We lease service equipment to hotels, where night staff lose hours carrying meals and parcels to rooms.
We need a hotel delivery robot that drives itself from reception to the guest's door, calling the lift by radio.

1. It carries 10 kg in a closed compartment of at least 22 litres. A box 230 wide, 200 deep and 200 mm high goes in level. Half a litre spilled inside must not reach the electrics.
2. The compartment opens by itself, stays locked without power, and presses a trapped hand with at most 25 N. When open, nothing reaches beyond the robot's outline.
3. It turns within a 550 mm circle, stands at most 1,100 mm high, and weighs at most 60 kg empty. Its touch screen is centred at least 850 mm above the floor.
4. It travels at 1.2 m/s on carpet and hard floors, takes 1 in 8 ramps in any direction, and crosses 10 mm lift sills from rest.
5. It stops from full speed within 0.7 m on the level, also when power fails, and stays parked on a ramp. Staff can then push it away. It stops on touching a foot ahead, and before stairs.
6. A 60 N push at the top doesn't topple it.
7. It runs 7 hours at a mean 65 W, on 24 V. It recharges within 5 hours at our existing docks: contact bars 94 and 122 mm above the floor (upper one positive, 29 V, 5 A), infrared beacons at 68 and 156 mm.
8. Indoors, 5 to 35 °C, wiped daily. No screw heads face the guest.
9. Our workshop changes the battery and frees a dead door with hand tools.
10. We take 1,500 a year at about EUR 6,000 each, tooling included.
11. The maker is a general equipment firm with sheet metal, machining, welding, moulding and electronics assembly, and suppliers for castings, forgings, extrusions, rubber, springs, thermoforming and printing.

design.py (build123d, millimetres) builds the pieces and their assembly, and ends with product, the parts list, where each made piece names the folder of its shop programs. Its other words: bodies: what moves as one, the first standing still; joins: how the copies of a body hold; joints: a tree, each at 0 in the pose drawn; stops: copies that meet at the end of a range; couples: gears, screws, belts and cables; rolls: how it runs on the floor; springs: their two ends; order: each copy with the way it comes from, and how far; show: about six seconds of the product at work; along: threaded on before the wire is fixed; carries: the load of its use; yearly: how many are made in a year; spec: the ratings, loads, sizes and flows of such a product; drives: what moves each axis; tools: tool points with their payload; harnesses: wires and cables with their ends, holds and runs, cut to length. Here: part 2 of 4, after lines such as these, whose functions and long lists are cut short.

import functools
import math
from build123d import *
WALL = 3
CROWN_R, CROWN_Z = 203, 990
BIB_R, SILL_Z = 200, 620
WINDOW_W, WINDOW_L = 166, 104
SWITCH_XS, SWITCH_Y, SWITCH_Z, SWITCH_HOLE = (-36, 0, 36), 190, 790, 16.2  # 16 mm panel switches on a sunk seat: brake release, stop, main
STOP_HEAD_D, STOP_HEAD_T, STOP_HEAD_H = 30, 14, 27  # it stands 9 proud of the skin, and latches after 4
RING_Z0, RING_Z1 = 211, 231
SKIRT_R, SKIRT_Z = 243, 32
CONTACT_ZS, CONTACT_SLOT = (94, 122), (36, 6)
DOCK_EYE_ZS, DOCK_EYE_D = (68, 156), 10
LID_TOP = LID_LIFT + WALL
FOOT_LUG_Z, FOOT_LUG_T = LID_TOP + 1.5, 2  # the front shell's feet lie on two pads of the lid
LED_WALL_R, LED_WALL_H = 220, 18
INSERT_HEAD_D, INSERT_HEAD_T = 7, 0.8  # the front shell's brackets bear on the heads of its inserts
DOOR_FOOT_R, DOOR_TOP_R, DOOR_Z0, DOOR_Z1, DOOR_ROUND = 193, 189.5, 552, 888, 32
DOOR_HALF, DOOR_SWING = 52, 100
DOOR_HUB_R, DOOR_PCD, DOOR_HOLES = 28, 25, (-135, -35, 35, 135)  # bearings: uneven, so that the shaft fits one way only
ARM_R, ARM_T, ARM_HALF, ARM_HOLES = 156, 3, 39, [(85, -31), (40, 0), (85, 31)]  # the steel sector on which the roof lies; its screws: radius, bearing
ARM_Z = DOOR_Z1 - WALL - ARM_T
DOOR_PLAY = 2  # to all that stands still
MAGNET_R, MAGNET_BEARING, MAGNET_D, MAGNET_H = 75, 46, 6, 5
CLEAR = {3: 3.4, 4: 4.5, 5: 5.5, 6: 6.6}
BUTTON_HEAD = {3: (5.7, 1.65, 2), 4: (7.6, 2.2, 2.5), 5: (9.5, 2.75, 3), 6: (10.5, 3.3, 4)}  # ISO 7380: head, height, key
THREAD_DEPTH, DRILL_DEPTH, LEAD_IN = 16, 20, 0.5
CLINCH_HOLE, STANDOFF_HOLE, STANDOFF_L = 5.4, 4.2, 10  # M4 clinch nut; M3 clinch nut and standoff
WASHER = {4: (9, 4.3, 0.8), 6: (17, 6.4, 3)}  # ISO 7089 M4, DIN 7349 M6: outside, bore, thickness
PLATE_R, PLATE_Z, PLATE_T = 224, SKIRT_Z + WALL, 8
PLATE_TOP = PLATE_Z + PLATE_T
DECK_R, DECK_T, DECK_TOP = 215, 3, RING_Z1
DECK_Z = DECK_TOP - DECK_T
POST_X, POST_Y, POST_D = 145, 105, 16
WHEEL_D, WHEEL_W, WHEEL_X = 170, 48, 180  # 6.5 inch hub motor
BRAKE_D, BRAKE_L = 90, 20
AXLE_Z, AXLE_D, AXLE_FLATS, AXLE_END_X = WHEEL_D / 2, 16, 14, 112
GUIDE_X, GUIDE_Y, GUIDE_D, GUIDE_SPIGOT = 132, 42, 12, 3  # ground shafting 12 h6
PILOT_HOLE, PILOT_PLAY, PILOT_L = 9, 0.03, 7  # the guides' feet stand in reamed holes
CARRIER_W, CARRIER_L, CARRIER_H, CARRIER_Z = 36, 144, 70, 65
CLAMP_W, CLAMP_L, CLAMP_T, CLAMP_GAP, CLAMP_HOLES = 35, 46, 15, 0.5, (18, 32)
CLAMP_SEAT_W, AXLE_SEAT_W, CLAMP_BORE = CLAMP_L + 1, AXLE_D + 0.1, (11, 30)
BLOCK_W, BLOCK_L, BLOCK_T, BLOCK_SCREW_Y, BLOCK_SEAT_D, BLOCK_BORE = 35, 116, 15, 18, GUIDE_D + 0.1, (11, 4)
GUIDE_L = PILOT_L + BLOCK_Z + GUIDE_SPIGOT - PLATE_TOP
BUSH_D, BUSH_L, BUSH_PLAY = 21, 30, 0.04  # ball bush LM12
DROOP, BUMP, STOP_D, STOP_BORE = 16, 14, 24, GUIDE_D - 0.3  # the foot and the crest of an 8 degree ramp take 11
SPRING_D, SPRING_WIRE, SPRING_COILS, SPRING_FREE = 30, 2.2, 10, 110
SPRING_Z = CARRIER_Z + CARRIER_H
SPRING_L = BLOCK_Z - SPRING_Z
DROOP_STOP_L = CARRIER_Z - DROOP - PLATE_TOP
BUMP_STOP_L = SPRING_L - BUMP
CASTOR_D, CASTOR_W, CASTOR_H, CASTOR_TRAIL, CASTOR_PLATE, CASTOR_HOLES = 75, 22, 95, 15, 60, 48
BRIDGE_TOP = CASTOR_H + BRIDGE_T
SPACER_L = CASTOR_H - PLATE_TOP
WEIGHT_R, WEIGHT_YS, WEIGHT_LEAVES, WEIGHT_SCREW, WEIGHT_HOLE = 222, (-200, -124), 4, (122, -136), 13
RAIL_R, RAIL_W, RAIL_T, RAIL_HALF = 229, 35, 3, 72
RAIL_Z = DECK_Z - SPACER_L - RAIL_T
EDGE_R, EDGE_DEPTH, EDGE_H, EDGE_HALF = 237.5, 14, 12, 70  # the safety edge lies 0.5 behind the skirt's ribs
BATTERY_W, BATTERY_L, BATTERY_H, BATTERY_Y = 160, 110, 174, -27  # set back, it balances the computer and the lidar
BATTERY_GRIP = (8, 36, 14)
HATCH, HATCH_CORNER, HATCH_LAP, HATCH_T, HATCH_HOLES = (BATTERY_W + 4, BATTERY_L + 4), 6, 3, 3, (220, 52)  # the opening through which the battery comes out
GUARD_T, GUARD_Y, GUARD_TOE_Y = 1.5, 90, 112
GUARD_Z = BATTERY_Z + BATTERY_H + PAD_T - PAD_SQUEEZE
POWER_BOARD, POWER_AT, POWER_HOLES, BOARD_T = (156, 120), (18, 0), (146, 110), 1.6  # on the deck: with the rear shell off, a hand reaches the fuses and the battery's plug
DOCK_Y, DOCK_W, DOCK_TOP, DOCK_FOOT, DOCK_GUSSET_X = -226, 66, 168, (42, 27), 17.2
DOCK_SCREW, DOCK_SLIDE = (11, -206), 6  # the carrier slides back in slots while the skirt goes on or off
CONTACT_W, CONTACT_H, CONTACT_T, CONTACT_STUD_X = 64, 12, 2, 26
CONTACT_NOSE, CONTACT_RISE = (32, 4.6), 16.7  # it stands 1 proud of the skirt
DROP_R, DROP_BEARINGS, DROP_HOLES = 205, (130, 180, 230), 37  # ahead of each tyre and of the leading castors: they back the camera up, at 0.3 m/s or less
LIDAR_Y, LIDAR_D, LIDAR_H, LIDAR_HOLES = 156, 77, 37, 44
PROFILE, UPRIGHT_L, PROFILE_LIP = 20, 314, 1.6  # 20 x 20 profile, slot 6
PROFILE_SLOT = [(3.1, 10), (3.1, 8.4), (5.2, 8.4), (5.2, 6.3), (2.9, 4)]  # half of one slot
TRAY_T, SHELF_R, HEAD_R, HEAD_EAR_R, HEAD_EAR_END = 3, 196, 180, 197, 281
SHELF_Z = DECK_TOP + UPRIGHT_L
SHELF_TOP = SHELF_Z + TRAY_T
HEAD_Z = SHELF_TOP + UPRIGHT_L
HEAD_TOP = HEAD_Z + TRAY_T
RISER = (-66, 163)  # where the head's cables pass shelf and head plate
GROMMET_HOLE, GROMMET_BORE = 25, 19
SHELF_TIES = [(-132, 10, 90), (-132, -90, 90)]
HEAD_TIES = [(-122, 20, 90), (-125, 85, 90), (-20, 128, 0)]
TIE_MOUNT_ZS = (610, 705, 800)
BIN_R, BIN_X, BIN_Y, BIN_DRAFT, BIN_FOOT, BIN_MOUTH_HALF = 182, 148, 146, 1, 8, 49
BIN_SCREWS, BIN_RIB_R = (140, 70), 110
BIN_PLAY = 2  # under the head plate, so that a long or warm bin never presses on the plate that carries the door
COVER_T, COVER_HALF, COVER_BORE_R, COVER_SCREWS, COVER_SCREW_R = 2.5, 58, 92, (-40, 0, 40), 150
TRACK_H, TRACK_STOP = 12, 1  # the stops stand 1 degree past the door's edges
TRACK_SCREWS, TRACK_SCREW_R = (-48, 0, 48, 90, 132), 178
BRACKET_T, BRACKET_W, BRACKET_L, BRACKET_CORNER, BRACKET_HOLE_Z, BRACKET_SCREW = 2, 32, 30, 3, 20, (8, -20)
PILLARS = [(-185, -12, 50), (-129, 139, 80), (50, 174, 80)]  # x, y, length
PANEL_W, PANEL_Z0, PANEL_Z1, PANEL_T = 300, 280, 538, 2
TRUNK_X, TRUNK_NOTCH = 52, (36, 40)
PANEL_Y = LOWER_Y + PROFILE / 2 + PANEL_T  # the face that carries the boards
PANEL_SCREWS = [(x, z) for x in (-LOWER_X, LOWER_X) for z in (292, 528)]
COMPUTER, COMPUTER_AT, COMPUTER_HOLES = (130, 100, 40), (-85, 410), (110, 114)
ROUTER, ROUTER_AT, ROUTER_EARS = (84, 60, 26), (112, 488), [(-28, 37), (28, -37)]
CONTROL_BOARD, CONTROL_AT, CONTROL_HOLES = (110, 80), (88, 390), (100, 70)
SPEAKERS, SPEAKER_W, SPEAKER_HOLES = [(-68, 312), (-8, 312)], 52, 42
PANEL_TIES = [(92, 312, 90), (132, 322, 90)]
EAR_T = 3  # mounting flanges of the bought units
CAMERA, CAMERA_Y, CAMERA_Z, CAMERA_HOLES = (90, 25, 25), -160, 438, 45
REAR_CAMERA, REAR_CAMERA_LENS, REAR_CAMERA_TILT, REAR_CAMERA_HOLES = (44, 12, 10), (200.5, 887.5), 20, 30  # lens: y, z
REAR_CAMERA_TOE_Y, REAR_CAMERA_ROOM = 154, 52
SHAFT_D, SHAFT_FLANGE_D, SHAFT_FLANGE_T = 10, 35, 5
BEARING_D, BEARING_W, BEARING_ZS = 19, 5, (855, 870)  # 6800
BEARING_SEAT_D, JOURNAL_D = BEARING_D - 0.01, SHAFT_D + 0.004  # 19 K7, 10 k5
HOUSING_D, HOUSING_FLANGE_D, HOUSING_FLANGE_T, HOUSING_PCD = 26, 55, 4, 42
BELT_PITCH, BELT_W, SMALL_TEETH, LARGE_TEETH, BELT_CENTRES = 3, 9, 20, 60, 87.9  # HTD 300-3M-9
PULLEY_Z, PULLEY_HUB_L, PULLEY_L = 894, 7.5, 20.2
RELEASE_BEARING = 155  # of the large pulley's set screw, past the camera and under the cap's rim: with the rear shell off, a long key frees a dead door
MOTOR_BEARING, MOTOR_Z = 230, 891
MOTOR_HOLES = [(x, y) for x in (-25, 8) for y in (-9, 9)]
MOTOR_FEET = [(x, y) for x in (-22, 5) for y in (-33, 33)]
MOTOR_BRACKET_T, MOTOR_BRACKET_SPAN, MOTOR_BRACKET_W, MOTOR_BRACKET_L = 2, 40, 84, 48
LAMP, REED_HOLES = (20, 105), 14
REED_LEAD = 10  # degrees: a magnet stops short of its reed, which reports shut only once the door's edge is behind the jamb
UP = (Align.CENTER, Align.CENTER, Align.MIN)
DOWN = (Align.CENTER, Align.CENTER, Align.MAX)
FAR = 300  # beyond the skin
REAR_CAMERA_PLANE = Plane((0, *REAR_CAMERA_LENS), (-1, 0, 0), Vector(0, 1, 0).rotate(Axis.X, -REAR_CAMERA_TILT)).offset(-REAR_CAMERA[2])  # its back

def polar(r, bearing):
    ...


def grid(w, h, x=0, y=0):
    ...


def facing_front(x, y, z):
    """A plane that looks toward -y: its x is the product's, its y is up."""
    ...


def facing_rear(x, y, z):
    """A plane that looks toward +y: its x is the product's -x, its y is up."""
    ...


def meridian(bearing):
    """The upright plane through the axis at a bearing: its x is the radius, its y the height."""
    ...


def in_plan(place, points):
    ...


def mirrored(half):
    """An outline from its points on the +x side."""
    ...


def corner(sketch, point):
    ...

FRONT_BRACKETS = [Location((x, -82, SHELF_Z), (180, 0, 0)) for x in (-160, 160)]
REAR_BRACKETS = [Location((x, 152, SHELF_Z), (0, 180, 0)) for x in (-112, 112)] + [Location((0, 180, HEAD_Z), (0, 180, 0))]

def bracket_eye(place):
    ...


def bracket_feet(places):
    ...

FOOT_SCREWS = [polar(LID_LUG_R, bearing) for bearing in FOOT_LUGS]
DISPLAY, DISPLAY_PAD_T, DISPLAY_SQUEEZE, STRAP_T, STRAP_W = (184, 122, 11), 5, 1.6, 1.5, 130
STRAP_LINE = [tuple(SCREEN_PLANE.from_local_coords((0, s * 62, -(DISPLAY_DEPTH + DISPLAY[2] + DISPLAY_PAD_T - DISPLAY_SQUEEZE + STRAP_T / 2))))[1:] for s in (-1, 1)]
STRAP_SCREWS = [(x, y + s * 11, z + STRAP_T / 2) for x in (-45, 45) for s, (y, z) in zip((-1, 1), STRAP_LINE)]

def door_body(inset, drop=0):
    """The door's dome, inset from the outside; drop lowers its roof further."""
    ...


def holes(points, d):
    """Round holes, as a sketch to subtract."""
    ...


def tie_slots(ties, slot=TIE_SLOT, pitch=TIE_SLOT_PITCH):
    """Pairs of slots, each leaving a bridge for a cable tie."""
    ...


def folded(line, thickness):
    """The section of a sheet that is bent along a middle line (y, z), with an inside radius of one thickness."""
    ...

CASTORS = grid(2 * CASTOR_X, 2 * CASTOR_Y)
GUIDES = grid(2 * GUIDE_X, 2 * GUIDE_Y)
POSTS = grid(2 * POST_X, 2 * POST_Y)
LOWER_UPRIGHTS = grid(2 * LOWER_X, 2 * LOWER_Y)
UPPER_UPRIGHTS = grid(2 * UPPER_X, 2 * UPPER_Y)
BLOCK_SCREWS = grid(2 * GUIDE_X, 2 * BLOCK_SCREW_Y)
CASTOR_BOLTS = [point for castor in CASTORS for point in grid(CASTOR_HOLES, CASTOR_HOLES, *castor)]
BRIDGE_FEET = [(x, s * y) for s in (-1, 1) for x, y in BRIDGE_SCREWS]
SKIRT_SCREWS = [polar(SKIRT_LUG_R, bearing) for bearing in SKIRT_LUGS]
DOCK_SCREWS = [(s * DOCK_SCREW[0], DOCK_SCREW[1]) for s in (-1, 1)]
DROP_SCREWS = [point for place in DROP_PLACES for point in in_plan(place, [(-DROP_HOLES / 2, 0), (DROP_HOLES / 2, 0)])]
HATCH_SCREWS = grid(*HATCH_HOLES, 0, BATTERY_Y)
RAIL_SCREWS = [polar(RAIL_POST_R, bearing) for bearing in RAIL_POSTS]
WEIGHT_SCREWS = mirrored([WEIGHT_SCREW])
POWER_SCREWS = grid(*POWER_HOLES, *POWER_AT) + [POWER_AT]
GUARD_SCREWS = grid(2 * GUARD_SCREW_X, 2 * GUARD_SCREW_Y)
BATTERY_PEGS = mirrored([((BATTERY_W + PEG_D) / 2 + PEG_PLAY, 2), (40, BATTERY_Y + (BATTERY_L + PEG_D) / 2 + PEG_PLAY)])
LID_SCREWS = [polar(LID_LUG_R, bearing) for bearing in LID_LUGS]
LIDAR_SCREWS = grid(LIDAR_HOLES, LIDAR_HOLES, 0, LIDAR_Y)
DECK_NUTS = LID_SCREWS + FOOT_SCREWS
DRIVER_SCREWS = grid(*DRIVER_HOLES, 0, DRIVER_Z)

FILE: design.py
def make_axle_clamp():
    with BuildPart() as clamp:
        Box(CLAMP_W, CLAMP_L, CLAMP_T, align=UP)
        with GridLocations(*CLAMP_HOLES, 2, 2):  # M6
            Hole(3)
    return clamp.part


def make_spring_block():
    with BuildPart() as block:
        Box(BLOCK_W, BLOCK_L, BLOCK_T, align=UP)
        with GridLocations(0, 2 * GUIDE_Y, 1, 2):
            Cylinder(BLOCK_SEAT_D / 2, GUIDE_SPIGOT, align=UP, mode=Mode.SUBTRACT)
        chamfer(block.edges().filter_by(GeomType.CIRCLE).group_by(Axis.Z)[0], LEAD_IN)
        with Locations((0, -GUIDE_Y, BLOCK_T), (0, GUIDE_Y, BLOCK_T)):
            CounterBoreHole(CLEAR[6] / 2, BLOCK_BORE[0] / 2, BLOCK_BORE[1])
        with GridLocations(0, 2 * BLOCK_SCREW_Y, 1, 2):  # M6
            Hole(3)
    return block.part


def tapped_rod(d, length, pilot=0):
    """A rod with an M6 thread in each end; its foot may be turned down to a pilot."""
    with BuildPart() as rod:
        with Locations((0, 0, length)):
            Cylinder(d / 2, length - PILOT_L * bool(pilot), align=DOWN)
        if pilot:
            Cylinder(pilot / 2, PILOT_L, align=UP)
        rims = rod.edges().filter_by(GeomType.CIRCLE).sort_by(Axis.Z)
        chamfer([rims[0], rims[-1]], LEAD_IN)
        with Locations((0, 0, 0), (0, 0, length)):
            Cylinder(3, 2 * THREAD_DEPTH, mode=Mode.SUBTRACT)
            Cylinder(2.5, 2 * DRILL_DEPTH, mode=Mode.SUBTRACT)
    return rod.part


def make_guide():
    return tapped_rod(GUIDE_D, GUIDE_L, PILOT_HOLE - PILOT_PLAY)


def make_deck_post():
    return tapped_rod(POST_D, DECK_Z - PLATE_TOP)


def make_spacer_post():
    return tapped_rod(POST_D, SPACER_L)


def tube(outer, bore, length):
    with BuildPart() as piece:
        Cylinder(outer / 2, length, align=UP)
        Hole(bore / 2)
    return piece.part


def make_spring():
    return tube(SPRING_D, SPRING_D - 2 * SPRING_WIRE, SPRING_L)


def make_bump_stop():
    return tube(STOP_D, STOP_BORE, BUMP_STOP_L)


def make_droop_stop():
    return tube(STOP_D, STOP_BORE, DROOP_STOP_L)


CONTACT_STUDS = [(s * CONTACT_STUD_X, z) for z in CONTACT_ZS for s in (-1, 1)]
DOCK_BACK_Y = DOCK_Y + WALL
CONTACT_HALF = [((CONTACT_NOSE[0] - CONTACT_T) / 2, CONTACT_RISE - CONTACT_T / 2), ((CONTACT_NOSE[0] - CONTACT_T) / 2, CONTACT_T / 2), (CONTACT_W / 2, CONTACT_T / 2)]
CONTACT_LINE = [(-y, z) for y, z in CONTACT_HALF[::-1]] + CONTACT_HALF


def make_dock_carrier():
    """Holds the charge contacts and the two docking sensors behind the skirt's openings."""
    with BuildPart() as carrier:
        with BuildSketch(facing_rear(0, DOCK_Y, (PLATE_TOP + DOCK_TOP) / 2)) as face:
            Rectangle(DOCK_W, DOCK_TOP - PLATE_TOP)
            fillet(face.vertices().group_by(Axis.Y)[-1], 8)
        extrude(amount=WALL)
        for reach, width, height in ((0, DOCK_FOOT[0] + 2, WALL + 0.15), (DOCK_FOOT[1], DOCK_FOOT[0], WALL - 0.12)):  # foot
            with BuildSketch(facing_rear(0, DOCK_BACK_Y + reach, PLATE_TOP)):
                Rectangle(width, height, align=(Align.CENTER, Align.MIN))
        loft()
        for x, rise in mirrored([(DOCK_GUSSET_X, 100), (2 * DOCK_SCREW[0] - DOCK_GUSSET_X, 9)]):  # gussets and ribs, between which the foot's nuts can't turn
            for reach, thickness, height in ((0, 2.2, rise), (DOCK_FOOT[1] - 2, 1.7, 7)):
                with BuildSketch(facing_rear(x, DOCK_BACK_Y + reach, PLATE_TOP + 1)):
                    Rectangle(thickness, height, align=(Align.CENTER, Align.MIN))
            loft()
        with Locations(*[(x, y, PLATE_TOP) for x, y in DOCK_SCREWS]):
            Hole(CLEAR[6] / 2)
        with BuildSketch(Plane.XZ):
            add(holes(CONTACT_STUDS, CLEAR[4]))
            add(holes([(0, z) for z in DOCK_EYE_ZS], 8.3))
        extrude(amount=FAR, mode=Mode.SUBTRACT)
    return carrier.part


def make_charge_contact():
    """A hat whose nose stands out through the skirt's slot."""
    section, foot = folded(CONTACT_LINE, CONTACT_T), CONTACT_W - 2 * CONTACT_STUD_X
    with BuildPart() as contact:
        extrude(section, CONTACT_H, both=True)
        with BuildSketch():
            Rectangle(CONTACT_NOSE[1], 2 * CONTACT_STUD_X)
            with GridLocations(0, 2 * CONTACT_STUD_X, 1, 2):  # M4 clinch studs
                RectangleRounded(CONTACT_H, foot, 2)
                Circle(2, mode=Mode.SUBTRACT)
        extrude(amount=CONTACT_RISE, mode=Mode.INTERSECT)
    return contact.part


# ---------------------------------------------------------------- frame

PROFILE_SIDE = [(PROFILE / 2, PROFILE / 2), *PROFILE_SLOT, *[(-x, y) for x, y in PROFILE_SLOT[::-1]]]
PROFILE_OUTLINE = [(x * c - y * s, x * s + y * c) for c, s in ((1, 0), (0, 1), (-1, 0), (0, -1)) for x, y in PROFILE_SIDE]
PROFILE_BORE, PROFILE_CORNER = 4.2, 1.5
TRACK_FEET = [polar(TRACK_SCREW_R, bearing) for bearing in TRACK_SCREWS]
CAMERA_FEET = [(s * 20, CAMERA_Y + 20) for s in (-1, 1)]
SHELF_BRACKET_FEET = bracket_feet(FRONT_BRACKETS + REAR_BRACKETS[:2])
HEAD_BRACKET_FEET = bracket_feet(REAR_BRACKETS[2:])
REAR_CAMERA_FEET = [(s * 24, REAR_CAMERA_TOE_Y + 8) for s in (-1, 1)]
COVER_FEET = [polar(COVER_SCREW_R, bearing) for bearing in COVER_SCREWS]
HOUSING_SCREWS = [polar(HOUSING_PCD / 2, bearing) for bearing in (0, 120, 240)]
DOOR_SCREWS = [polar(DOOR_PCD / 2, bearing) for bearing in DOOR_HOLES]
ARM_SCREWS = [polar(*hole) for hole in ARM_HOLES]
MOTOR_AT = polar(BELT_CENTRES, MOTOR_BEARING)
MOTOR_PLACE = Location((*MOTOR_AT, MOTOR_Z), (0, 0, -90))
REED_PLACES = [Location((*polar(MAGNET_R, bearing), HEAD_TOP), (0, 0, bearing + turn))
               for bearing, turn in ((-MAGNET_BEARING - REED_LEAD, 180), (MAGNET_BEARING + DOOR_SWING + REED_LEAD, 0))]
REED_SCREWS = [point for place in REED_PLACES for point in in_plan(place, [(-REED_HOLES / 2, 8), (REED_HOLES / 2, 8)])]


def make_upright():
    with BuildPart() as upright:
        with BuildSketch() as section:
            Polygon(*PROFILE_OUTLINE, align=None)
            fillet([corner(section, point) for point in grid(PROFILE, PROFILE)], PROFILE_CORNER)
            Circle(PROFILE_BORE / 2, mode=Mode.SUBTRACT)
        extrude(amount=UPRIGHT_L)
        with Locations((0, 0, 0), (0, 0, UPRIGHT_L)):  # M5
            Cylinder(2.5, 2 * THREAD_DEPTH, mode=Mode.SUBTRACT)
    return upright.part


def make_shelf():
    with BuildPart() as shelf:
        with BuildSketch():
            Circle(SHELF_R)
            add(holes(LOWER_UPRIGHTS + UPPER_UPRIGHTS, CLEAR[5]), mode=Mode.SUBTRACT)
            add(holes(grid(*BIN_SCREWS), CLEAR[3]), mode=Mode.SUBTRACT)
            add(holes(TRACK_FEET + CAMERA_FEET + SHELF_BRACKET_FEET, CLINCH_HOLE), mode=Mode.SUBTRACT)
            add(holes([RISER], GROMMET_HOLE), mode=Mode.SUBTRACT)
            add(tie_slots(SHELF_TIES), mode=Mode.SUBTRACT)
        extrude(amount=TRAY_T)
    return shelf.part


def make_head_plate():
    """The bin's roof. It is wider only where the door never passes."""
    ear = (DOOR_HALF + DOOR_SWING + 5, HEAD_EAR_END)
    with BuildPart() as plate:
        with BuildSketch() as plan:
            Polygon((0, 0), *[polar(2 * FAR, bearing) for bearing in (ear[0], sum(ear) / 2, ear[1])], align=None)
            Circle(HEAD_EAR_R, mode=Mode.INTERSECT)
            Circle(HEAD_R)
            fillet([corner(plan, polar(r, bearing)) for r in (HEAD_R, HEAD_EAR_R) for bearing in ear], 4)
            add(holes(UPPER_UPRIGHTS, CLEAR[5]), mode=Mode.SUBTRACT)
            add(holes([pillar[:2] for pillar in PILLARS], CLEAR[4]), mode=Mode.SUBTRACT)
            add(holes(HOUSING_SCREWS + in_plan(MOTOR_PLACE, MOTOR_FEET) + REAR_CAMERA_FEET + HEAD_BRACKET_FEET, CLINCH_HOLE), mode=Mode.SUBTRACT)
            for points, d in (([(0, 0)], HOUSING_D + 0.3), ([RISER], GROMMET_HOLE), ([LAMP], 8.5), (REED_SCREWS, 3), (COVER_FEET, CLEAR[3])):
                add(holes(points, d), mode=Mode.SUBTRACT)
            add(tie_slots(HEAD_TIES), mode=Mode.SUBTRACT)
        extrude(amount=TRAY_T)
    return plate.part


COMPUTER_SCREWS = grid(*COMPUTER_HOLES, *COMPUTER_AT)
ROUTER_SCREWS = [(ROUTER_AT[0] - u, ROUTER_AT[1] + v) for u, v in ROUTER_EARS]
CONTROL_SCREWS = grid(*CONTROL_HOLES, *CONTROL_AT)
SPEAKER_SCREWS = [point for at in SPEAKERS for point in grid(SPEAKER_HOLES, SPEAKER_HOLES, *at)]


def make_board_panel():
    """Drawn flat: its y is the height in the robot."""
    with BuildPart() as panel:
        with BuildSketch() as plan:
            with Locations((0, (PANEL_Z0 + PANEL_Z1) / 2)):
                Rectangle(PANEL_W, PANEL_Z1 - PANEL_Z0)
            with Locations((-PANEL_W / 2, PANEL_Z1)):  # way for the camera's cable
                Rectangle(54, 76, mode=Mode.SUBTRACT)
            with Locations((TRUNK_X, PANEL_Z0)):  # way for the trunk
                Rectangle(*TRUNK_NOTCH, align=(Align.CENTER, Align.MIN), mode=Mode.SUBTRACT)
            fillet(plan.vertices(), 5)
            for points, d in ((PANEL_SCREWS, CLEAR[4]), (COMPUTER_SCREWS + ROUTER_SCREWS, CLINCH_HOLE), (CONTROL_SCREWS + SPEAKER_SCREWS, STANDOFF_HOLE),
                              (SPEAKERS, SPEAKER_W - 6)):
                add(holes(points, d), mode=Mode.SUBTRACT)
            add(tie_slots(PANEL_TIES), mode=Mode.SUBTRACT)
        extrude(amount=PANEL_T)
    return panel.part

def angle_bracket(line, width, foot_holes, leg_holes, leg_hole_d):
    """An angle of the bracket sheet, with M4 holes in its foot (x, y) and holes in its leg (places)."""
    section = folded(line, BRACKET_T)
    with BuildPart() as bracket:
        extrude(section, width / 2, both=True)
        fillet([e for e in bracket.edges() if abs(e.length - BRACKET_T) < 0.01], BRACKET_CORNER)
        with BuildSketch(Plane.XY.offset(line[0][1])):
            add(holes(foot_holes, CLEAR[4]))
        extrude(amount=BRACKET_T, both=True, mode=Mode.SUBTRACT)
        with Locations(*leg_holes):
            Cylinder(leg_hole_d / 2, 3 * BRACKET_T, mode=Mode.SUBTRACT)
    return bracket.part


SHELL_BRACKET_LINE = [(-BRACKET_L, BRACKET_T / 2), (-BRACKET_T / 2, BRACKET_T / 2), (-BRACKET_T / 2, BRACKET_L)]
CAMERA_BRACKET_LINE = [(CAMERA_Y + BRACKET_L, SHELF_Z - BRACKET_T / 2), (CAMERA_Y + BRACKET_T / 2, SHELF_Z - BRACKET_T / 2), (CAMERA_Y + BRACKET_T / 2, CAMERA_Z - 12)]
REAR_CAMERA_TIP = tuple(REAR_CAMERA_PLANE.from_local_coords((0, REAR_CAMERA[1] / 2, -BRACKET_T / 2)))[1:]
REAR_CAMERA_KNEE_Y = REAR_CAMERA_TIP[0] - (REAR_CAMERA_TIP[1] - HEAD_TOP - BRACKET_T / 2) * math.tan(math.radians(REAR_CAMERA_TILT))
REAR_CAMERA_BRACKET_LINE = [(REAR_CAMERA_TOE_Y, HEAD_TOP + BRACKET_T / 2), (REAR_CAMERA_KNEE_Y, HEAD_TOP + BRACKET_T / 2), REAR_CAMERA_TIP]
CAMERA_SCREWS = [(s * CAMERA_HOLES / 2, CAMERA_Z) for s in (-1, 1)]
REAR_CAMERA_SCREWS = [REAR_CAMERA_PLANE.location * Location((s * REAR_CAMERA_HOLES / 2, 0, -BRACKET_T), (180, 0, 0)) for s in (-1, 1)]


def make_shell_bracket():
    return angle_bracket(SHELL_BRACKET_LINE, BRACKET_W, bracket_feet([Location()]), [facing_front(0, 0, BRACKET_HOLE_Z)], CLINCH_HOLE)


def make_camera_bracket():
    return angle_bracket(CAMERA_BRACKET_LINE, 2 * BRACKET_W, CAMERA_FEET, forward(CAMERA_SCREWS, CAMERA_Y), CLEAR[3])


def make_rear_camera_bracket():
    angle = angle_bracket(REAR_CAMERA_BRACKET_LINE, 2 * BRACKET_W, REAR_CAMERA_FEET, REAR_CAMERA_SCREWS, CLEAR[3])
    with BuildPart() as bracket:
        add(angle)
        with BuildSketch(Plane.XY.offset(HEAD_TOP)):  # clears the nuts of the shell bracket below
            with Locations((0, REAR_CAMERA_TOE_Y)):
                RectangleRounded(30, 24, 2)
        extrude(amount=BRACKET_T, mode=Mode.SUBTRACT)
    return bracket.part


MOTOR_HALF = [(MOTOR_BRACKET_W / 2, HEAD_TOP - MOTOR_Z + MOTOR_BRACKET_T / 2), (MOTOR_BRACKET_SPAN / 2, HEAD_TOP - MOTOR_Z + MOTOR_BRACKET_T / 2), (MOTOR_BRACKET_SPAN / 2, MOTOR_BRACKET_T / 2)]
MOTOR_BRACKET_LINE = [(-y, z) for y, z in MOTOR_HALF] + MOTOR_HALF[::-1]
GEARBOX, GEARBOX_X = (46, 32, 25), -8.5


def make_motor_bracket():
    section = Pos(GEARBOX_X, 0, 0) * folded(MOTOR_BRACKET_LINE, MOTOR_BRACKET_T)
    with BuildPart() as bracket:
        extrude(section, MOTOR_BRACKET_L / 2, both=True)
        fillet([e for e in bracket.edges() if abs(e.length - MOTOR_BRACKET_T) < 0.01], BRACKET_CORNER)
        with BuildSketch():
            Circle(5.5)
            add(holes(MOTOR_HOLES, CLEAR[3]))
            with Locations(*MOTOR_FEET):  # slots, to tension the belt
                SlotCenterToCenter(4, CLEAR[4])
        extrude(amount=MOTOR_Z - HEAD_TOP, both=True, mode=Mode.SUBTRACT)
    return bracket.part


DISPLAY_STRAP_LINE = [(STRAP_LINE[0][0] - 18, STRAP_LINE[0][1]), *STRAP_LINE, (STRAP_LINE[1][0] + 18, STRAP_LINE[1][1])]


def make_display_strap():
    section = folded(DISPLAY_STRAP_LINE, STRAP_T)
    with BuildPart() as strap:
        extrude(section, STRAP_W / 2, both=True)
        fillet([e for e in strap.edges() if abs(e.length - STRAP_T) < 0.01], 5)
        with BuildSketch():
            add(holes([screw[:2] for screw in STRAP_SCREWS], CLEAR[3]))
        extrude(amount=CROWN_Z, mode=Mode.SUBTRACT)
    return strap.part


BIN_Z0, BIN_Z1 = SHELF_TOP + BIN_FOOT, HEAD_Z - BIN_PLAY


@functools.cache
def bin_body(inset):
    lean = math.tan(math.radians(BIN_DRAFT)) * (BIN_Z1 - BIN_Z0)
    floor = BIN_Z0 + inset
    with BuildPart() as body:
        with Locations((0, 0, floor)):
            Cone(BIN_R - inset - lean, BIN_R - inset, BIN_Z1 - floor, align=UP)
        for plane, half, other in ((Plane.XZ, BIN_X - inset, inset - BIN_X), (Plane.YZ, BIN_Y - inset, -FAR)):  # flats beside the uprights and at the back
            with BuildSketch(plane):
                Polygon((other + lean, floor), (half - lean, floor), (half, BIN_Z1), (other, BIN_Z1), align=None)
            extrude(amount=FAR, both=True, mode=Mode.INTERSECT)
        fillet([e for e in body.edges() if floor + 1 < e.center().Z < BIN_Z1 - 1], 25 - inset)
        fillet(body.edges().group_by(Axis.Z)[0], 15 - inset)
    return body.part


@functools.cache
def bin_mouth(grow):
    """The opening behind the door, from the sill up; its sides have the bin's draft."""
    with BuildPart() as mouth:
        with BuildSketch(Plane.XY.offset(SILL_Z - grow)):
            Polygon(*mirrored([polar(r, BIN_MOUTH_HALF) for r in (1.5 * FAR, BIN_R / 2)]), align=None)
            if grow:
                offset(amount=grow, kind=Kind.INTERSECTION)
        extrude(amount=HEAD_TOP - SILL_Z + grow, taper=-BIN_DRAFT)
        fillet(mouth.edges().group_by(Axis.Z)[0].filter_by(Axis.X, reverse=True), 10 + grow)
    return mouth.part


def make_goods_bin():
    """A closed tub that holds a spill: it is screwed from below, into blind bosses. A collar round its mouth reaches to the door."""
    outside, room, mouth, collar, door = bin_body(0), bin_body(WALL), bin_mouth(0), bin_mouth(WALL), door_body(WALL + DOOR_PLAY)
    with BuildPart() as tub:
        add(collar)
        add(door, mode=Mode.INTERSECT)
        split(bisect_by=Plane.XY.offset(BIN_Z1), keep=Keep.BOTTOM)
        add(outside)
        add(room, mode=Mode.SUBTRACT)
        add(mouth, mode=Mode.SUBTRACT)
        with Locations((0, 0, SHELF_TOP)):  # it stands on a ring rib and a stud
            Cone(BIN_RIB_R + 0.8, BIN_RIB_R + 1, BIN_FOOT, align=UP)
            Cone(BIN_RIB_R - 0.8, BIN_RIB_R - 1, BIN_FOOT, align=UP, mode=Mode.SUBTRACT)
            Cone(3.4, 3.6, BIN_FOOT, align=UP)
            with GridLocations(*BIN_SCREWS, 2, 2):  # for 2.9 tapping screws
                Cone(3.2, 3.4, BIN_FOOT, align=UP)
                Cone(1.15, 1.05, BIN_FOOT, align=UP, mode=Mode.SUBTRACT)
    return tub.part


def make_head_cover():
    """A hood under the door disc: with the door open, it keeps fingers from the drive and covers the head plate's edge."""
    outside, room, clip = [door_body(WALL + DOOR_PLAY + depth, ARM_T) for depth in (0, COVER_T, COVER_T / 2)]
    with BuildPart() as cover:
        add(outside)
        add(room, mode=Mode.SUBTRACT)
        with BuildSketch(Plane.XY.offset(HEAD_Z + 0.5)):
            Polygon((0, 0), polar(2 * FAR, -COVER_HALF), polar(2 * FAR, COVER_HALF), align=None)
            Circle(COVER_BORE_R, mode=Mode.SUBTRACT)
        extrude(amount=DOOR_Z1 - HEAD_Z, mode=Mode.INTERSECT)
        with BuildPart():
            with Locations(*[(x, y, HEAD_TOP) for x, y in COVER_FEET]):  # for 2.9 tapping screws
                Cone(3, 3.2, 18, align=UP)
                Cone(1.15, 0.95, 18, align=UP, mode=Mode.SUBTRACT)
            add(clip, mode=Mode.INTERSECT)
    return cover.part


def make_door_track():
    """An open rail behind the door's foot, which touches it only when the door is pushed in; its ends stop the door just past its range."""
    face, ends = DOOR_FOOT_R - WALL - DOOR_PLAY, (-DOOR_HALF - TRACK_STOP, DOOR_HALF + DOOR_SWING + TRACK_STOP)
    with BuildPart() as track:
        with BuildSketch(meridian(ends[0])):
            Polygon((face - 3.6, 0), (face, 0), (face - 0.2, TRACK_H), (face - 3.4, TRACK_H), align=None)
        revolve(axis=Axis.Z, revolution_arc=ends[1] - ends[0])
        with BuildSketch():
            for bearing in ends:
                with Locations(polar(face + 1.5, bearing)):
                    Rectangle(3.4, 11, rotation=bearing)
        extrude(amount=TRACK_H, taper=1)
        with BuildSketch():
            for bearing in TRACK_SCREWS:
                SlotCenterPoint(polar(TRACK_SCREW_R + 4, bearing), polar(TRACK_SCREW_R, bearing), 13)
            Circle(face - 1, mode=Mode.INTERSECT)
            add(holes(TRACK_FEET, CLEAR[4]), mode=Mode.SUBTRACT)
        extrude(amount=WALL)
    return track.part


# ---------------------------------------------------------------- door drive

CLIP_D, CLIP_GROOVE, SHAFT_FLAT = 8, 1.1, 0.5  # DIN 6799 8
SHAFT_Z0, SHAFT_Z1 = BEARING_ZS[0] - 3, PULLEY_Z + 20
SHAFT_STEPS = [(JOURNAL_D, SHAFT_Z0), (12.5, BEARING_ZS[1] + BEARING_W), (SHAFT_FLANGE_D, ARM_Z - SHAFT_FLANGE_T), (SHAFT_D, ARM_Z)]  # diameter, from height
SHAFT_TURN = Rot(0, 0, RELEASE_BEARING - 90)
FLANGE_THREADS = in_plan(SHAFT_TURN.inverse(), DOOR_SCREWS)
HOUSING_L = BEARING_ZS[1] + BEARING_W - BEARING_ZS[0]
HOUSING_FLANGE_Z, HOUSING_BORE = HEAD_TOP - BEARING_ZS[0], 17


def make_door_shaft():
    with BuildPart() as shaft:
        for (d, z), top in zip(SHAFT_STEPS, [z for _, z in SHAFT_STEPS[1:]] + [SHAFT_Z1]):
            with Locations((0, 0, z - SHAFT_Z0)):
                Cylinder(d / 2, top - z, align=UP)
        rims = shaft.edges().filter_by(GeomType.CIRCLE).sort_by(Axis.Z)
        chamfer([rims[0], rims[-1]], LEAD_IN)
        with BuildSketch(Plane.XY.offset(BEARING_ZS[0] - SHAFT_Z0)):
            Circle(SHAFT_D)
            Circle(CLIP_D / 2, mode=Mode.SUBTRACT)
        extrude(amount=-CLIP_GROOVE, mode=Mode.SUBTRACT)
        with Locations((SHAFT_D - SHAFT_FLAT, 0, PULLEY_Z - SHAFT_Z0)):  # flat for the pulley's set screw
            Box(SHAFT_D, SHAFT_D, PULLEY_L, align=UP, mode=Mode.SUBTRACT)
        with Locations(*FLANGE_THREADS):  # M4
            Hole(2)
    return shaft.part


def make_bearing_housing():
    with BuildPart() as housing:
        Cylinder(HOUSING_D / 2, HOUSING_L, align=UP)
        with Locations((0, 0, HOUSING_FLANGE_Z)):
            Cylinder(HOUSING_FLANGE_D / 2, HOUSING_FLANGE_T, align=UP)
        Hole(HOUSING_BORE / 2)
        with Locations((0, 0, 0), (0, 0, HOUSING_L)):
            Cylinder(BEARING_SEAT_D / 2, 2 * BEARING_W, mode=Mode.SUBTRACT)
        rims = housing.edges().filter_by(GeomType.CIRCLE).group_by(Axis.Z)
        chamfer(rims[0] + rims[-1], LEAD_IN)
        with Locations(*HOUSING_SCREWS):
            Hole(CLEAR[4] / 2)
    return housing.part


def make_door_disc():
    """A hub with a sector, screwed metal to metal on the shaft's flange: it reaches past the door's centre of mass, so that the plastic roof bears no bending."""
    hub_r = SHAFT_FLANGE_D / 2 + 2
    with BuildPart() as disc:
        with BuildSketch() as plan:
            Polygon((0, 0), polar(2 * FAR, -ARM_HALF), polar(2 * FAR, ARM_HALF), align=None)
            Circle(ARM_R, mode=Mode.INTERSECT)
            Circle(hub_r)
            for r, radius in ((hub_r, 50), (ARM_R, 5)):
                fillet([corner(plan, polar(r, s * ARM_HALF)) for s in (-1, 1)], radius)
            Circle(SHAFT_D / 2 + 0.15, mode=Mode.SUBTRACT)
            add(holes(DOOR_SCREWS, CLEAR[4]), mode=Mode.SUBTRACT)
            add(holes(ARM_SCREWS, 4), mode=Mode.SUBTRACT)  # M4
        extrude(amount=ARM_T)
    return disc.part


# ---------------------------------------------------------------- bought parts

def button_screw(d, length):
    """ISO 7380"""
    head, height, key = BUTTON_HEAD[d]
    with BuildPart() as screw:
        with BuildSketch(Plane.XZ):
            with BuildLine():
                Polyline((0.65 * key, height), (0, height), (0, -length), (0.4 * d, -length), (d / 2, 0.1 * d - length), (d / 2, 0), (head / 2, 0), (head / 2, 0.15 * height))
                RadiusArc((0.65 * key, height), (head / 2, 0.15 * height), 0.6 * head)
            make_face()
        revolve(axis=Axis.Z)
        with BuildSketch(Plane.XY.offset(height)):
            RegularPolygon(key / 2, 6, major_radius=False)
        extrude(amount=-0.6 * height, mode=Mode.SUBTRACT)
    return screw.part


def cap_screw(length):
    """ISO 4762, M6"""
    with BuildPart() as screw:
        Cylinder(5, 6, align=UP)
        Cylinder(3, length, align=DOWN)
        with BuildSketch(Plane.XY.offset(6)):
            RegularPolygon(2.5, 6, major_radius=False)
        extrude(amount=-3.3, mode=Mode.SUBTRACT)
    return screw.part


def set_screw(d, length):
    """ISO 4026"""
    with BuildPart() as screw:
        Cylinder(d / 2, length, align=DOWN)
        with BuildSketch():
            RegularPolygon(d / 4, 6, major_radius=False)
        extrude(amount=-0.4 * length, mode=Mode.SUBTRACT)
    return screw.part


def make_tapping_screw():
    with BuildPart() as screw:
        with BuildSketch(Plane.XZ):
            Polygon((0, -9.5), (0.3, -9.5), (1.45, -7.2), (1.45, 0), (2.8, 0), (2.8, 1.4), (1.8, 2.4), (0, 2.4), align=None)
        revolve(axis=Axis.Z)
        with Locations((0, 0, 2.4)):
            Box(3, 0.7, 2.6, mode=Mode.SUBTRACT)
            Box(0.7, 3, 2.6, mode=Mode.SUBTRACT)
    return screw.part


def hex_nut(d, flats, height, collar=0):
    with BuildPart() as nut:
        with BuildSketch():
            RegularPolygon(flats / 2, 6, major_radius=False)
        extrude(amount=height)
        if collar:
            Cylinder(0.45 * flats, height + collar, align=UP)
        Hole(d / 2)
    return nut.part


def stepped(steps, bore=0):
    """A round part from (diameter, from z, to z) steps."""
    with BuildPart() as piece:
        for d, z0, z1 in steps:
            with Locations((0, 0, z0)):
                Cylinder(d / 2, z1 - z0, align=UP)
        if bore:
            Hole(bore / 2)
    return piece.part


def make_hammer_nut():
    with BuildPart() as nut:
        Box(5.8, 10, 3.1, align=DOWN)
        chamfer(nut.edges().filter_by(Axis.X).group_by(Axis.Z)[0], 1)
        Box(5.8, 5.8, 1.3, align=UP)
        Hole(2)
    return nut.part


def pillar(length):
    """Hexagon standoff M4, stud on top."""
    with BuildPart() as standoff:
        with BuildSketch():
            RegularPolygon(3.5, 6, major_radius=False)
        extrude(amount=length)
        Cylinder(2, length + 7, align=UP)
        Cylinder(2, 10, align=UP, mode=Mode.SUBTRACT)
    return standoff.part


def make_bearing_outer():
    with BuildPart() as ring:
        Cylinder(BEARING_D / 2, BEARING_W, align=UP)
        Hole(6.5)
        with Locations((0, 0, 0), (0, 0, BEARING_W)):  # the seals lie in from the faces
            Cylinder(8.4, 0.6, mode=Mode.SUBTRACT)
    return ring.part


def make_ball_bush():
    with BuildPart() as bush:
        Cylinder(BUSH_D / 2, BUSH_L, align=UP)
        chamfer(bush.edges().filter_by(GeomType.CIRCLE), 0.02 * BUSH_D)
        with Locations((0, 0, 3.5), (0, 0, BUSH_L - 4.8)):  # ring grooves
            Cylinder(BUSH_D, 1.3, align=UP, mode=Mode.SUBTRACT)
            Cylinder(10, 1.3, align=UP)
        with Locations((0, 0, 0), (0, 0, BUSH_L)):  # the seals lie in from the ends
            Cylinder(8.7, 0.06 * BUSH_D, mode=Mode.SUBTRACT)
        Hole((GUIDE_D + BUSH_PLAY) / 2)
    return bush.part


def make_e_clip():
    with BuildPart() as clip:
        with BuildSketch():
            Circle(8)
            Circle(CLIP_D / 2, mode=Mode.SUBTRACT)
            Polygon((0, -3.3), (2.3, -3.3), (9, -5), (9, 5), (2.3, 3.3), (0, 3.3), align=None, mode=Mode.SUBTRACT)
        extrude(amount=1)
    return clip.part


def make_tie_mount():
    with BuildPart() as mount:
        Box(19, 19, 1.5, align=UP)
        Box(9, 9, 5, align=UP)
        with Locations((0, 0, 1.5)):
            Box(9, 5, 2, align=UP, mode=Mode.SUBTRACT)
    return mount.part


def make_hub_stator():
    """z points outward from the tyre's middle; the axle's flats face along y."""
    shoulder = GUIDE_X + CARRIER_W / 2 - WHEEL_X
    with BuildPart() as stator:
        with BuildSketch(Plane.XY.offset(shoulder)):
            Circle(AXLE_D / 2)
            Rectangle(AXLE_D, AXLE_FLATS, mode=Mode.INTERSECT)
        extrude(amount=AXLE_END_X - WHEEL_X - shoulder)
        with Locations((0, 0, shoulder)):
            Cylinder(10, 20 - shoulder, align=UP)
        Cylinder(53, 28)
    return stator.part


def make_hub_rotor():
    with BuildPart() as rotor:
        with BuildSketch(Plane.XZ):
            Polygon((0, 20.5), (10.05, 20.5), (10.05, 15), (54, 15), (54, -15), (10.05, -15), (10.05, -24), (22, -24), (28, -20), (58, -20), (60, -23), (66, -23),
                    (66, 23), (60, 23), (58, 20), (BRAKE_D / 2 + 1, 20), (BRAKE_D / 2, 20 + BRAKE_L), (0, 20 + BRAKE_L), align=None)
        revolve(axis=Axis.Z)
    return rotor.part


def make_tyre():
    with BuildPart() as tyre:
        Cylinder(WHEEL_D / 2, WHEEL_W)
        fillet(tyre.edges().filter_by(GeomType.CIRCLE), 9)
        Hole(66)
        with Locations((0, 0, -8), (0, 0, 8)):
            Torus(WHEEL_D / 2, 1.5, mode=Mode.SUBTRACT)
    return tyre.part


CASTOR_AXLE = Location((-CASTOR_TRAIL, 0, CASTOR_D / 2 - CASTOR_H), (90, 0, 0))


def make_castor_plate():
    with BuildPart() as plate:
        Box(CASTOR_PLATE, CASTOR_PLATE, 2, align=DOWN)
        fillet(plate.edges().filter_by(Axis.Z), 5)
        with GridLocations(CASTOR_HOLES, CASTOR_HOLES, 2, 2):
            Hole(3.1)
        with Locations((0, 0, -2)):  # upper ball race
            Cone(18.4, 14.4, 3.6, align=DOWN)
        Cylinder(4, 12.2, align=DOWN)  # king pin
        with Locations((0, 0, -12.2)):
            Cone(3.6, 5.8, 1.8, align=DOWN)
    return plate.part


def make_castor_fork():
    with BuildPart() as fork:
        with BuildSketch(Plane.YZ):
            with Locations((0, -10 - CASTOR_H)):
                RectangleRounded(29, 2 * CASTOR_H, 5)
                RectangleRounded(25, 2 * CASTOR_H - 4, 3, mode=Mode.SUBTRACT)
        extrude(amount=CASTOR_D, both=True)
        with BuildSketch(Plane.XZ):
            x, _, z = CASTOR_AXLE.position
            Polygon((20, -10), (-20, -10), (x - 7.5, z + 1), (x + 5.5, z - 5), (20, -18), align=None)
            with Locations((x, z)):
                Circle(7.8)
        extrude(amount=CASTOR_D, both=True, mode=Mode.INTERSECT)
        with Locations((0, 0, -10)):  # lower ball race
            Cone(20, 18.4, 4, align=UP)
            Cylinder(4.1, 10, mode=Mode.SUBTRACT)
        with Locations(CASTOR_AXLE):
            Cylinder(3, 38)
        with BuildSketch(Plane(CASTOR_AXLE).offset(14.5), Plane(CASTOR_AXLE).offset(-18.4)):
            RegularPolygon(4.8, 6, major_radius=False)
        extrude(amount=3.9)
    return fork.part


def make_castor_wheel():
    with BuildPart() as wheel:
        with Locations(CASTOR_AXLE):
            Cylinder(CASTOR_D / 2, CASTOR_W)
            fillet(wheel.edges().filter_by(GeomType.CIRCLE), 5)
            Cylinder(7.4, 24.6)
            Cylinder(3.1, 25, mode=Mode.SUBTRACT)
    return wheel.part


def make_battery():
    with BuildPart() as pack:
        Box(BATTERY_W, BATTERY_L, BATTERY_H, align=UP)
        fillet(pack.edges().filter_by(Axis.Z), 5)
        with Locations((0, 0, BATTERY_GRIP[2])):  # finger grips
            with GridLocations(BATTERY_W - BATTERY_GRIP[0], 0, 2, 1):
                Box(*BATTERY_GRIP, mode=Mode.SUBTRACT)
    return pack.part


def finned_case(size, flange_h, screw_pitch, fins):
    """A metal case on a flange with four M4 holes."""
    with BuildPart() as case:
        Box(size[0], flange_h, EAR_T, align=UP)
        Box(*size, align=UP)
        with Locations((0, 0, size[2])):
            with GridLocations(8, 0, fins, 1):
                Box(4, size[1] - 40, 6, mode=Mode.SUBTRACT)
        with GridLocations(*screw_pitch, 2, 2):
            Hole(CLEAR[4] / 2)
    return case.part


def make_router():
    with BuildPart() as router:
        Box(*ROUTER, align=UP)
        with Locations(*ROUTER_EARS):
            Box(14, 16, EAR_T, align=UP)
            Hole(CLEAR[4] / 2)
        with Locations((-ROUTER[0] / 2 + 22, -18, 0), (-ROUTER[0] / 2 + 22, 18, 0)):  # aerials
            Cone(5, 3.5, ROUTER[2] + 48, align=UP)
    return router.part


def bare_board(size, screws):
    with BuildPart() as board:
        with BuildSketch():
            Rectangle(*size)
            add(holes(screws, 3.2), mode=Mode.SUBTRACT)
        extrude(amount=BOARD_T)
    return board.part


def make_power_board():
    return bare_board(POWER_BOARD, grid(*POWER_HOLES) + [(0, 0)])


def make_control_board():
    return bare_board(CONTROL_BOARD, grid(*CONTROL_HOLES))


def make_lidar():
    with BuildPart() as lidar:
        Cylinder(LIDAR_D / 2, 20, align=UP)
        Cone(LIDAR_D / 2 - 1, LIDAR_D / 2 - 4, LIDAR_H, align=UP)
        fillet(lidar.edges().sort_by(Axis.Z)[-1], 3)
        with GridLocations(LIDAR_HOLES, LIDAR_HOLES, 2, 2):
            Cylinder(1.5, 6, align=UP, mode=Mode.SUBTRACT)
    return lidar.part


def camera(size, screw_pitch, lenses):
    with BuildPart() as case:
        with BuildSketch():
            RectangleRounded(*size[:2], size[1] / 4)
        extrude(amount=size[2])
        with Locations((0, 0, size[2])):
            with GridLocations(size[0] / (lenses + 0.5), 0, lenses, 1):
                Cylinder(size[1] / 4, 2, mode=Mode.SUBTRACT)
        with GridLocations(screw_pitch, 0, 2, 1):
            Cylinder(1.5, 6, align=UP, mode=Mode.SUBTRACT)
    return case.part


def make_drop_sensor():
    with BuildPart() as sensor:
        with BuildSketch():
            SlotCenterToCenter(DROP_HOLES, 7.5)
            with GridLocations(DROP_HOLES, 0, 2, 1):
                Circle(1.6, mode=Mode.SUBTRACT)
        extrude(amount=2)
        Box(29.5, 13, 9, align=UP)
        with GridLocations(14, 0, 2, 1):  # lenses
            Cylinder(3.5, 4.5, align=DOWN)
    return sensor.part


def make_reed_switch():
    with BuildPart() as switch:
        Box(23, 8, 6, align=UP)
        with Locations((0, 8, 0)):
            Box(23, 8, EAR_T, align=UP)
            with GridLocations(REED_HOLES, 0, 2, 1):
                Hole(1.6)
    return switch.part


def make_speaker():
    """It lies on its face: the magnet points to +z."""
    with BuildPart() as speaker:
        with BuildSketch():
            RectangleRounded(SPEAKER_W, SPEAKER_W, 5)
            add(holes(grid(SPEAKER_HOLES, SPEAKER_HOLES), CLEAR[3]), mode=Mode.SUBTRACT)
        extrude(amount=EAR_T)
        Cone(24, 14, 20, align=UP)
        with Locations((0, 0, 20)):
            Cylinder(20, 14, align=UP)
        with Locations((0, 19, 12)):  # terminal board
            Box(16, 10, 2)
        Cone(21, 6, 10, align=UP, mode=Mode.SUBTRACT)
    return speaker.part


def make_display():
    with BuildPart() as display:
        with BuildSketch():
            RectangleRounded(*DISPLAY[:2], 4)
        extrude(amount=-DISPLAY[2])
        with Locations((0, 0, -1)):
            Box(WINDOW_W - 8, WINDOW_L - 10, 1, align=UP, mode=Mode.SUBTRACT)
    return display.part


def make_display_glass():
    with BuildPart() as glass:
        Box(WINDOW_W - 8, WINDOW_L - 10, 1, align=DOWN)
    return glass.part


LED_Z, LED_START, LED_GAP = RING_Z1 - 9, 135, 1.5


def make_led_strip():
    with BuildPart() as strip:
        with BuildSketch(meridian(LED_START + LED_GAP)):
            Polygon((LED_WALL_R - 0.05, LED_Z - 5), (LED_WALL_R + 2, LED_Z - 5), (LED_WALL_R + 2, LED_Z + 5), (LED_WALL_R + 0.05, LED_Z + 5), align=None)
        revolve(axis=Axis.Z, revolution_arc=360 - 2 * LED_GAP)
    return strip.part


def make_safety_edge():
    """Its foot clips over the rail."""
    with BuildPart() as edge:
        with BuildSketch(meridian(180 - EDGE_HALF)):
            with Locations((EDGE_R - EDGE_DEPTH / 2, RAIL_T / 2)):
                RectangleRounded(EDGE_DEPTH, EDGE_H, 3)
            with Locations((RAIL_R - RAIL_W / 2, RAIL_T / 2)):
                Rectangle(RAIL_W, RAIL_T, mode=Mode.SUBTRACT)
        revolve(axis=Axis.Z, revolution_arc=2 * EDGE_HALF)
    return edge.part


def make_stop_head():
    with BuildPart() as head:
        with Locations((0, 0, STOP_HEAD_H)):
            Cylinder(STOP_HEAD_D / 2, STOP_HEAD_T, align=DOWN)
        fillet(head.edges().sort_by(Axis.Z)[-1], 6)
        with Locations((0, 0, 5)):
            Cylinder(6.5, STOP_HEAD_T, align=UP)
    return head.part


def make_door_gearmotor():
    back = GEARBOX_X - GEARBOX[0] / 2
    with BuildPart() as motor:
        with Locations((GEARBOX_X, 0, 0)):
            Box(*GEARBOX, align=DOWN)
        fillet(motor.edges().filter_by(Axis.Z), 3)
        Cylinder(5, 0.8, align=UP)
        with Locations(Location((back, 0, -GEARBOX[2] / 2), (0, -90, 0))):
            Cylinder(12.2, 31, align=UP)
        with Locations(*[(back - 35, s * 8, -GEARBOX[2] / 2) for s in (-1, 1)]):  # solder tags
            Box(8, 0.5, 2.8)
        Hole(3.05)
        with Locations(*MOTOR_HOLES):
            Cylinder(1.5, 5, align=DOWN, mode=Mode.SUBTRACT)
    return motor.part


def make_gearmotor_shaft():
    with BuildPart() as shaft:
        with Locations((0, 0, 14)):
            Cylinder(3, 14 + GEARBOX[2], align=DOWN)
        with Locations((5.5, 0, 14)):
            Box(6, 6, 11, align=DOWN, mode=Mode.SUBTRACT)
    return shaft.part


def tip_radius(teeth):
    return teeth * BELT_PITCH / (2 * math.pi) - 0.38


def pulley(teeth, bore, hub, flange, screw):
    """HTD 3M pulley; its set screw points along x."""
    with BuildPart() as wheel:
        Cylinder(hub / 2, PULLEY_HUB_L, align=UP)
        with BuildSketch(Plane.XY.offset(PULLEY_HUB_L)):
            Circle(tip_radius(teeth))
            with PolarLocations(tip_radius(teeth) - 0.3, teeth):
                Circle(0.98, mode=Mode.SUBTRACT)
        extrude(amount=PULLEY_L - PULLEY_HUB_L)
        with Locations((0, 0, PULLEY_HUB_L), (0, 0, PULLEY_L - 1.2)):
            Cylinder(flange / 2, 1.2, align=UP)
        Hole(bore / 2)
        with Locations(Location((0, 0, PULLEY_HUB_L / 2), (0, 90, 0))):
            Cylinder(screw / 2, hub, align=UP, mode=Mode.SUBTRACT)
    return wheel.part


def make_door_belt():
    """The large pulley stands at the origin, the small one on x; teeth are drawn on the two spans."""
    large, small = tip_radius(LARGE_TEETH), tip_radius(SMALL_TEETH)
    lean = math.asin((large - small) / BELT_CENTRES)
    with BuildPart() as belt:
        with BuildSketch():
            for back, mode in ((1.2, Mode.ADD), (0, Mode.SUBTRACT)):
                touch = [(x + (r + back) * math.sin(lean), (r + back) * math.cos(lean)) for x, r in ((BELT_CENTRES, small), (0, large))]
                Polygon(*touch, *[(x, -y) for x, y in touch[::-1]], align=None, mode=mode)
                Circle(large + back, mode=mode)
                with Locations((BELT_CENTRES, 0)):
                    Circle(small + back, mode=mode)
            x, y = touch[1]
            with Locations(*[(x + k * BELT_PITCH * math.cos(lean), s * (y - k * BELT_PITCH * math.sin(lean))) for s in (-1, 1) for k in range(3, 27)]):
                Circle(0.95)
        extrude(amount=BELT_W / 2, both=True)
    return belt.part


# ---------------------------------------------------------------- where the small parts sit

def upward(points, z):
    return [Location((x, y, z)) for x, y in points]


def downward(points, z):
    return [Location((x, y, z), (180, 0, 0)) for x, y in points]


def forward(points, y):
    return [facing_front(x, y, z).location for x, z in points]


def rearward(points, y):
    return [facing_rear(x, y, z).location for x, z in points]


def at_eyes(brackets, facing, shift):
    return [facing(*bracket_eye(place)).offset(shift).location for place in brackets]


def on_side(points, axis, side):
    return [point for point in points if point[axis] * side > 0]


SIDES = {"left": -1, "right": 1}
ENDS = {"front": -1, "rear": 1}
WHEEL_PLACES = [Plane((s * WHEEL_X, 0, AXLE_Z), (0, s, 0), (s, 0, 0)).location for s in SIDES.values()]
CASTOR_PLACES = [Location((x, y, CASTOR_H), (0, 0, 90)) for x, y in CASTORS]
CONTACT_PLACES = [facing_front(0, DOCK_Y, z).location * Rot(0, 0, 90) for z in CONTACT_ZS]
CLAMP_Z = AXLE_Z - AXLE_FLATS / 2 - CLAMP_T
DRIVER_Y, POWER_Z, CONTROL_Y = -GUARD_Y - GUARD_T, DECK_Z + STANDOFF_L, PANEL_Y - PANEL_T + STANDOFF_L
SMALL_PULLEY_PLACE = MOTOR_PLACE * Pos(0, 0, PULLEY_Z - MOTOR_Z)
RELEASE_PLACE, STOP_PLACE, MAIN_SWITCH_PLACE = rearward([(x, SWITCH_Z) for x in SWITCH_XS], SWITCH_Y)
TIE_MOUNT_PLACES = [Location((RISER[0], BIN_Y - (BIN_Z1 - z) * math.tan(math.radians(BIN_DRAFT)), z), (-90 - BIN_DRAFT, 0, 0)) for z in TIE_MOUNT_ZS]
DOCK_MOUNT_PLACE = facing_rear(0, DOCK_BACK_Y, sum(CONTACT_ZS) / 2).location
TERMINAL_STUDS = [(-CONTACT_STUD_X, z) for z in CONTACT_ZS[::-1]]  # plus, minus
NUT_H, RING_T = 3.2, 0.8  # ISO 4032 M4, ring terminal

SMALL_PARTS = {  # piece: {use: places}
    "Screw M6x20": {"guide head": upward(GUIDES, DECK_Z - BLOCK_BORE[1]), "post foot": downward(POSTS, PLATE_Z), "dock": downward(DOCK_SCREWS, PLATE_Z),
                    "bridge feet": downward(BRIDGE_FEET, PLATE_Z), "bridges": upward(BRIDGE_FEET, BRIDGE_TOP)},
    "Screw M6x40": {"counterweight": upward(WEIGHT_SCREWS, BRIDGE_TOP + WEIGHT_LEAVES * PLATE_T)},
    "Screw M6x16": {**{f"{end} castors": downward(on_side(CASTOR_BOLTS, 1, s), CASTOR_H - 2) for end, s in ENDS.items()}, "deck": upward(POSTS + BLOCK_SCREWS, DECK_TOP),
                    "rail posts": upward(RAIL_SCREWS, DECK_TOP), "rail": downward(RAIL_SCREWS, RAIL_Z),
                    "guide foot": downward(GUIDES, PLATE_Z - WASHER[6][2])},
    "Washer M6": {"guide foot": downward(GUIDES, PLATE_Z)},
    "Washer M4": {"rear shell": at_eyes(REAR_BRACKETS, facing_rear, WALL), "door": upward(ARM_SCREWS, DOOR_Z1)},
    "Lock nut M6": {**{f"{end} castors": upward(on_side(CASTOR_BOLTS, 1, s), BRIDGE_TOP) for end, s in ENDS.items()},
                    "dock": [place * Rot(0, 0, 30) for place in upward(DOCK_SCREWS, PLATE_TOP + WALL)]},
    "Clamp screw": {side: upward(grid(*CLAMP_HOLES, s * GUIDE_X), SPRING_Z - CLAMP_BORE[1]) for side, s in SIDES.items()},
    "Screw M5x10": {"hatch": downward(HATCH_SCREWS, PLATE_Z - HATCH_T)},
    "Screw M5x16": {"deck": downward(LOWER_UPRIGHTS, DECK_Z), "shelf": upward(LOWER_UPRIGHTS, SHELF_TOP), "uprights": downward(UPPER_UPRIGHTS, SHELF_Z), "head": upward(UPPER_UPRIGHTS, HEAD_TOP)},
    "Screw M4x6": {"guard": upward(GUARD_SCREWS, BRIDGE_TOP + GUARD_T), "panel": rearward(PANEL_SCREWS, PANEL_Y)},
    "Screw M4x8": {"skirt": downward(SKIRT_SCREWS, SKIRT_Z), "door disc": upward(DOOR_SCREWS, ARM_Z + ARM_T), "door": upward(ARM_SCREWS, DOOR_Z1 + WASHER[4][2]),
                   "shelf brackets": downward(SHELF_BRACKET_FEET + CAMERA_FEET, SHELF_Z - BRACKET_T), "track": upward(TRACK_FEET, SHELF_TOP + WALL),
                   "head bracket": downward(HEAD_BRACKET_FEET, HEAD_Z - BRACKET_T),
                   "rear camera": upward(REAR_CAMERA_FEET, HEAD_TOP + BRACKET_T), "motor": upward(in_plan(MOTOR_PLACE, MOTOR_FEET), HEAD_TOP + MOTOR_BRACKET_T),
                   "units": rearward(COMPUTER_SCREWS + ROUTER_SCREWS, PANEL_Y + EAR_T), "driver": forward(DRIVER_SCREWS, DRIVER_Y - EAR_T),
                   "rear shell": at_eyes(REAR_BRACKETS, facing_rear, WALL + WASHER[4][2])},
    "Screw M4x10": {"housing": upward(HOUSING_SCREWS, HEAD_TOP + HOUSING_FLANGE_T), "cap": downward([p[:2] for p in PILLARS], HEAD_Z),
                    "front shell": at_eyes(FRONT_BRACKETS, facing_rear, BRACKET_T)},
    "Screw M4x16": {"lid": upward(LID_SCREWS, DECK_TOP + LID_TOP), "front foot": upward(FOOT_SCREWS, DECK_TOP + FOOT_LUG_Z + FOOT_LUG_T)},
    "Screw M3x6": {"power board": upward(POWER_SCREWS, POWER_Z + BOARD_T), "control board": rearward(CONTROL_SCREWS, CONTROL_Y + BOARD_T), "drop sensors": upward(DROP_SCREWS, PLATE_TOP + 2),
                   "camera": rearward(CAMERA_SCREWS, CAMERA_Y + BRACKET_T), "rear camera": REAR_CAMERA_SCREWS,
                   "motor": upward(in_plan(MOTOR_PLACE, MOTOR_HOLES), MOTOR_Z + MOTOR_BRACKET_T), "reeds": upward(REED_SCREWS, HEAD_TOP + EAR_T)},
    "Screw M3x8": {"lidar": downward(LIDAR_SCREWS, DECK_Z), "speakers": rearward(SPEAKER_SCREWS, PANEL_Y + EAR_T)},
    "Tapping screw": {"strap": [Location((x, y, z - STRAP_T), (180, 0, 0)) for x, y, z in STRAP_SCREWS], "bin": downward(grid(*BIN_SCREWS), SHELF_Z), "cover": downward(COVER_FEET, HEAD_Z)},
    "Clinch nut": {"guard": rearward(DRIVER_SCREWS, -GUARD_Y), "under shelf": downward(TRACK_FEET, SHELF_Z), "on shelf": upward(SHELF_BRACKET_FEET + CAMERA_FEET, SHELF_TOP),
                   "under head": downward(HOUSING_SCREWS + in_plan(MOTOR_PLACE, MOTOR_FEET) + REAR_CAMERA_FEET, HEAD_Z), "on head": upward(HEAD_BRACKET_FEET, HEAD_TOP),
                   "panel": forward(COMPUTER_SCREWS + ROUTER_SCREWS, PANEL_Y - PANEL_T), "deck": downward(DECK_NUTS, DECK_Z),
                   "shelf brackets": at_eyes(REAR_BRACKETS[:2], facing_front, BRACKET_T), "head bracket": at_eyes(REAR_BRACKETS[2:], facing_front, BRACKET_T)},
    "Clinch nut M3": {"panel": forward(SPEAKER_SCREWS, PANEL_Y - PANEL_T)},
    "Clinch standoff": {"deck": upward(POWER_SCREWS, DECK_Z), "panel": rearward(CONTROL_SCREWS, PANEL_Y - PANEL_T)},
    "Battery peg": {"guard": downward(BATTERY_PEGS, GUARD_Z + GUARD_T)},
    "Clinch stud": {name: rearward(CONTACT_STUDS[k:k + 2], DOCK_Y - CONTACT_T) for name, k in (("lower", 0), ("upper", 2))},
    "Nut M4": {"contacts": rearward(CONTACT_STUDS, DOCK_BACK_Y), "terminals": rearward(TERMINAL_STUDS, DOCK_BACK_Y + NUT_H + RING_T)},
    "Insert": {"cap": [Location((x, y, HEAD_TOP + length), (180, 0, 0)) for x, y, length in PILLARS]},
    "Headed insert": {"front shell": at_eyes(FRONT_BRACKETS, facing_rear, -INSERT_HEAD_T)},
    "Hammer nut": {"panel": [place * Rot(0, 0, 90) for place in rearward(PANEL_SCREWS, PANEL_Y - PANEL_T - PROFILE_LIP)]},
